Subject: Foam rack for our multi-tube vortex mixers

Our customers run 50 tubes at a time on a multi-tube vortex mixer. We need a foam tube rack that holds them on the machine and on the bench while they are filled. We expect to sell 2,000 a year as a single accessory.

The rack must lie wholly on the mixer's flat tray pad, 305 x 178 mm. A padded plate is locked down on the caps, and the tray then runs in a circle 3.6 mm across at up to 2,500 rpm.

The main tube is 16 x 100 mm, round-ended, 15.2 to 16 mm across, with an 18 mm cap, and weighs about 20 g filled. It should go in and come out with no more than 5 N, and stay in if the rack tips onto its side. The same rack must take 13 x 75 and 13 x 100 mm tubes, 12.2 to 13 mm across, which staff lift out with one hand. No tube may drop through when the rack is carried.

Leave at least 5 mm between the 16 mm tubes' caps for gloved fingertips, and at least 30 mm of even the shortest tube showing. With 50 filled 16 mm tubes, the rack should weigh no more than 1.2 kg.

It will be used from 4 to 40 °C, rinsed after spills and wiped briefly with 70% ethanol.

We can pay €8 each, delivered in a few lots a year. The maker is a foam converter. Its die press takes foam up to 12 mm thick and its laser table up to 25 mm.

## Design

The awkward part of this job is that one rack must hold two tube sizes in opposite ways. The 16 mm tube must stay put when the rack tips over, yet come out with 5 N. The 13 mm tube must lift out with one hand, so the rack may hardly hold it at all. I settle the hole first and let the block follow from it.

**One bore for two tubes**

A clearance hole for the 16 mm tube, say 16.5 mm, is the obvious start. It loses on both counts: nothing keeps the large tube in a tipped rack, and a 13 mm tube has 3.5 mm of play to rattle in. Two sets of holes would need 100 places on the pad. So I use the softness of the foam. A plain round bore of 13.5 mm lets a 13 mm tube stand with 0.5 mm of play, while a 16 mm tube stretches it by 2.5 mm and is gripped. The tube's round end is narrower than the bore for about its first 4 mm, so it finds its own way in and the mouth needs no chamfer.

The type of foam now sets the force. A soft, open-cell polyurethane presses back with about 3 kPa when squeezed by a quarter. With friction of about 0.5 and 33 mm of full contact, the grip is 0.003 x π x 16 x 33 x 0.5 = 2.5 N. That is about twelve times the tube's 0.2 N weight and half the permitted force. Closed-cell polyethylene is the tidier material, since it doesn't soak up spills, but it presses with about 25 kPa. Even at a friction of 0.3 the same sum gives 12 N, far over the limit. Slow-recovery memory foam is soft enough when warm but stiffens in the cold, and this rack has to work at 4 °C.

I choose charcoal polyester polyurethane slab at 32 kg/m³. The tubes alone weigh 1.0 kg, which leaves 200 g for the rack. A dense foam of 200 kg/m³ would come to about 238 g in this block and break the limit. Mine comes to 38 g.

**A floor under every tube**

Through holes would be simpler to cut, and on the mixer the tubes could stand on the tray pad. But the 13 mm tubes are loose by intention, and would fall out as soon as the rack left the bench. The bores are therefore blind, with 8 mm of foam left below. A filled 16 mm tube puts 0.2 N on a bore area of 143 mm², or 1.4 kPa, so the floor carries it even when the wall is wet and has lost its friction. The floor also ties the webs together when the rack is lifted.

The bore is 37 mm deep, which makes the block 45 mm high. A 75 mm tube then shows 38 mm and a 100 mm tube 63 mm. A much deeper bore would hide the short tube and add to the pull on the large one.

**Fifty places on the pad**

An 18 mm cap with 5 mm of finger room asks for a pitch of at least 23 mm. I take 23.7 mm along the rack and 24 mm across it. The caps then clear each other by 5.7 mm at the closest.

Fifty tubes could go in a squarer block of eight by seven, with six places spare. With the same pitch and a similar border it would be about 176 mm wide, almost the full 178 mm of the pad, and the hands that carry it would be some 44 mm further apart on a soft, sagging block. Ten columns by five rows fit in 245 x 132 mm. That leaves 30 mm of pad at each end and 23 mm at each side, and staff can count in tens.

The webs between bores are 10.2 mm at their thinnest. Between two 16 mm tubes such a web loses 2.5 mm, which is the quarter squeeze that the grip sum assumes. The border is 9.1 mm at the ends and 11.25 mm along the sides. It can bulge outwards where an inner web can't, so the corner bores may grip less and are the ones to try first.

**What the orbit does**

The tray's radius is 1.8 mm. At 2,500 rpm, or 261.8 rad/s, the acceleration is 261.8² x 0.0018 = 123 m/s². A 20 g tube then needs 2.5 N of side force, turning with the orbit. Spread over 16 x 33 mm of bore wall, that is 4.7 kPa. This is more than the 3 kPa of the gripping squeeze, so the wall will give further at top speed. The mixer's pads hold the tube at the cap and, through the floor, at its foot, and take a share that I can't put a number on. The buyer must tell us the plate's clamping force, so that this share can be worked out before a run on the mixer.

**Cutting 45 mm of soft foam**

The die press stops at 12 mm and the laser table at 25 mm, so neither can cut this block whole. Thin layers could be cut and glued, but that adds hand work to every rack and puts glue lines in a part that is rinsed and wiped with ethanol. A mould would suit blind holes. Yet even a €4,000 mould adds €2 to each rack in the first year, a quarter of the price, and it would want draft in the bores.

So the €8 points to bought slab, slit to 45 mm, with the top and underside left as they come. A saw cuts the plain rectangle, and a CNC router cuts all 50 bores in one set-up. The brief lists no router, so the converter has still to say whether it has one. A 9.525 mm cutter runs down a helix at the full bore size. It is wider than half the bore, so it leaves no core, and one cutter does all the bores. Straight walls and a single bore size are what this asks of the shape. Open-cell foam leaks too much for a vacuum table, so the blank is taped down over its whole underside, and the cutter stays 8 mm above the tape.

Soft foam gives way under a cutter, and cut foam is only good to 0.5 to 1 mm. An undersized bore would begin to hold the 13 mm tubes. The first rack of each lot is therefore gauged and the cutter's offset corrected.

The only thing bought in is the slab, and nothing is assembled. The order is to saw the blank, tape it down against stops, rout, lift it off, blow out the crumbs and let the foam recover. Then a 16 mm tube is tried in a corner bore and a centre bore, and the rack is bagged without squeezing it.

**Check against the brief**

- Tray pad, 305 x 178 mm: met, at 245 x 132 mm.
- Fifty tubes: met.
- Force on a 16 mm tube, 5 N at most: to be tested. I estimate 3.3 N going in, with 1 N of that to seat the tube on the floor, and 2.7 N coming out.
- Staying in when tipped: to be tested. The estimated grip is 2.5 N against 0.2 N of weight. That is for a full 16 mm tube; one of 15.2 mm stretches the bore by only 1.7 mm, so it is the one to tip, in a corner bore.
- 13 mm tubes out with one hand: to be tested. The nominal bore leaves 0.5 mm of play on the largest tube, but the cutting tolerance can use that up, and 16 mm tubes in the neighbouring bores may squeeze it. If the tubes bind, the bore must be widened and the grip on the 16 mm tube worked out again.
- No tube drops through: met by the floors.
- Carrying the full rack between bench and mixer: missed. Two hands on bare foam have no grip to spare, and a wet glove can let it fall.
- Cap gap, 5 mm: to be tested. It is 5.7 mm with the tubes upright, but the cutting tolerance or a slight lean in the soft foam can use up the spare 0.7 mm. The pitch must then grow, for which the pad has room.
- Shortest tube showing 30 mm: met, at 38 mm.
- Loaded mass, 1.2 kg: to be checked with the base. The dry foam and its tubes come to about 1.04 kg, which leaves the base 160 g. Soaked foam can break the limit.
- 2,500 rpm under the locked plate: to be tested, including how far the floors compress.
- 4 to 40 °C, rinsing and ethanol: to be tested on samples. Spills soak in, so the rack must be pressed out and dried flat. It isn't to be bleached or autoclaved, and a contaminated one is replaced.
- €8 at 2,000 a year: not costed, and the base must come out of it too. For the foam, one piece, bought slab, no mould, no glue and one routing set-up serve it.

Two weaknesses come with soft, light foam. The empty rack weighs only 0.4 N, less than the grip of one bore, so a second hand must hold it down while 16 mm tubes come out. And a full rack must be carried with a hand flat along each long side, each lifting 5.2 N and pressing in with about 6.5 N. I expect about 5 mm of sag that way. Held by its ends it could sag by 30 to 60 mm, so the instructions must rule that out. They can't rule out a wet glove, though: 6.5 N holds 5.2 N only at a friction of 0.8, with nothing to spare, and a slip drops fifty filled tubes.

Before release the rack therefore needs a stiff base that can be held from below, within the tray pad, the 1.2 kg and the €8. The pad lets it reach 23 mm beyond the foam on each side, but a plain plate lying flat on the bench gives fingers no way under it. The finger room has to be worked out, and so do the price and a fixing to soft foam that stands the orbit, the rinsing and the ethanol. The model below is still the bare foam block.

design.py (build123d, millimetres) builds the pieces and their assembly, and ends with product, the parts list, where each made piece names the folder of its shop programs. Its other words: bodies: what moves as one, the first standing still; order: each copy with the way it comes from, and how far; carries: the load of its use; yearly: how many are made in a year; spec: the ratings, loads, sizes and flows of such a product.

FILE: design.py
from math import pi

from build123d import *

# Block; it lies on the mixer's 305 x 178 mm tray pad
# Charcoal polyester polyurethane, the fine-celled slab of routed case inserts, as the shop's one foam
LENGTH = 245
WIDTH = 132
HEIGHT = 45
DENSITY = 32  # kg/m3

# Bores, in a grid centred on the block
COLUMNS = 10
ROWS = 5
PITCH_X = 23.7
PITCH_Y = 24
BORE_D = 13.5
TUBE_D = 16
FLOOR = 8
BORE_DEPTH = HEIGHT - FLOOR
FIRST_X = -(COLUMNS - 1) * PITCH_X / 2
FIRST_Y = -(ROWS - 1) * PITCH_Y / 2

# Handling; the forces are estimates
FOAM_STRESS = 0.003  # N/mm2 with a web squeezed by a quarter, as between two 16 mm tubes
TUBE_FRICTION = 0.5
GLOVE_FRICTION = 0.8
ROUND_END = 4  # so much of a tube's end is narrower than the bore
TUBE_WEIGHT = 0.2  # N, 16 x 100, capped and half full
SMALL_TUBE_WEIGHT = 0.13  # N, 13 x 100, likewise
SEATING = 1  # N, on the floor, at which the hand stops
LIFT = 100  # from the bench onto the tray


def make_rack():
    with BuildPart() as rack:
        with BuildSketch():
            Rectangle(LENGTH, WIDTH)
        extrude(amount=HEIGHT)
        with Locations((0, 0, HEIGHT)), GridLocations(PITCH_X, PITCH_Y, COLUMNS, ROWS):
            Hole(BORE_D / 2, BORE_DEPTH)
    return rack.part


if __name__ == "__main__":
    rack = make_rack()
    assembly = Compound(children=[
        Location((0, 0, 0)) * rack,  # Rack-1
    ])

first_bore = [FIRST_X, FIRST_Y, HEIGHT]
long_side = [0, -WIDTH / 2, HEIGHT / 2]
volume = LENGTH * WIDTH * HEIGHT - COLUMNS * ROWS * pi * BORE_D ** 2 / 4 * BORE_DEPTH
grams = round(volume * DENSITY / 1e6)
rack_weight = grams / 100  # N
tubes_weight = COLUMNS * ROWS * TUBE_WEIGHT
half_load = (rack_weight + tubes_weight) / 2  # one hand flat along each long side
side_squeeze = half_load / GLOVE_FRICTION
tube_grip = round(FOAM_STRESS * pi * TUBE_D * (BORE_DEPTH - ROUND_END) * TUBE_FRICTION, 1)

product = {
    "name": "Foam vortex rack, 50 x 16 mm tubes",
    "yearly": 2000,
    "pieces": {"Rack": {"folder": "rack", "material": "foam", "finish": "#454545 foam"}},
    "bodies": {"rack": ["Rack-1"]},
    "order": [{"put": ["Rack-1"]}],
    "carries": [{"on": ["Rack-1"], "newtons": tubes_weight}],
    "spec": {
        "size": [LENGTH, WIDTH, HEIGHT],
        "grams": grams,
        "mates": [["Rack-1", "13x100 hole"]],
        "wetted": [],  # the sample meets only its tube
        "meets": ["water", "ethanol"],  # rinsed and dried; not bleached or autoclaved, but replaced
        "range_c": [4, 40],
        "acts": [
            {"act": "lift", "mate": "bench", "from": 0, "to": LIFT,
             "grip": "Rack-1", "at": long_side, "by": ["weight"], "source": "worked",
             "curve": [[0, 0], [1, rack_weight], [LIFT, rack_weight]]},
            {"act": "tube into hole", "mate": "tube 16x100", "from": BORE_DEPTH, "to": 0,
             "hold": "Rack-1", "at": first_bore, "source": "worked",
             "by": ["friction of the squeezed foam", "the bore's floor"],
             "curve": [[BORE_DEPTH, -TUBE_WEIGHT], [BORE_DEPTH - ROUND_END, -TUBE_WEIGHT],
                       [1, tube_grip - TUBE_WEIGHT], [0, tube_grip - TUBE_WEIGHT + SEATING]]},
            {"act": "carry the full rack to or from the tray", "mate": "mixer tray pad", "from": 0, "to": LIFT,
             "grip": "Rack-1", "hold": "Rack-1", "at": long_side, "source": "worked",
             "by": ["weight of the rack and its tubes",
                    f"friction of two flat hands that press the long sides with {side_squeeze:.1f} N"],
             "curve": [[0, 0], [5, half_load], [LIFT, half_load]]},
            {"act": "tube from hole", "mate": "tube 16x100", "from": 0, "to": BORE_DEPTH,
             "hold": "Rack-1", "at": first_bore, "source": "worked",
             "by": ["friction of the squeezed foam"],
             "curve": [[0, 0], [1, tube_grip + TUBE_WEIGHT],
                       [BORE_DEPTH - ROUND_END, TUBE_WEIGHT], [BORE_DEPTH, TUBE_WEIGHT]]},
            {"act": "free-standing tube from hole", "mate": "tube 13x100", "from": 0, "to": BORE_DEPTH,
             "at": first_bore, "by": ["weight"], "source": "worked",
             "curve": [[0, 0], [1, SMALL_TUBE_WEIGHT], [BORE_DEPTH, SMALL_TUBE_WEIGHT]]},
        ],
    },
}
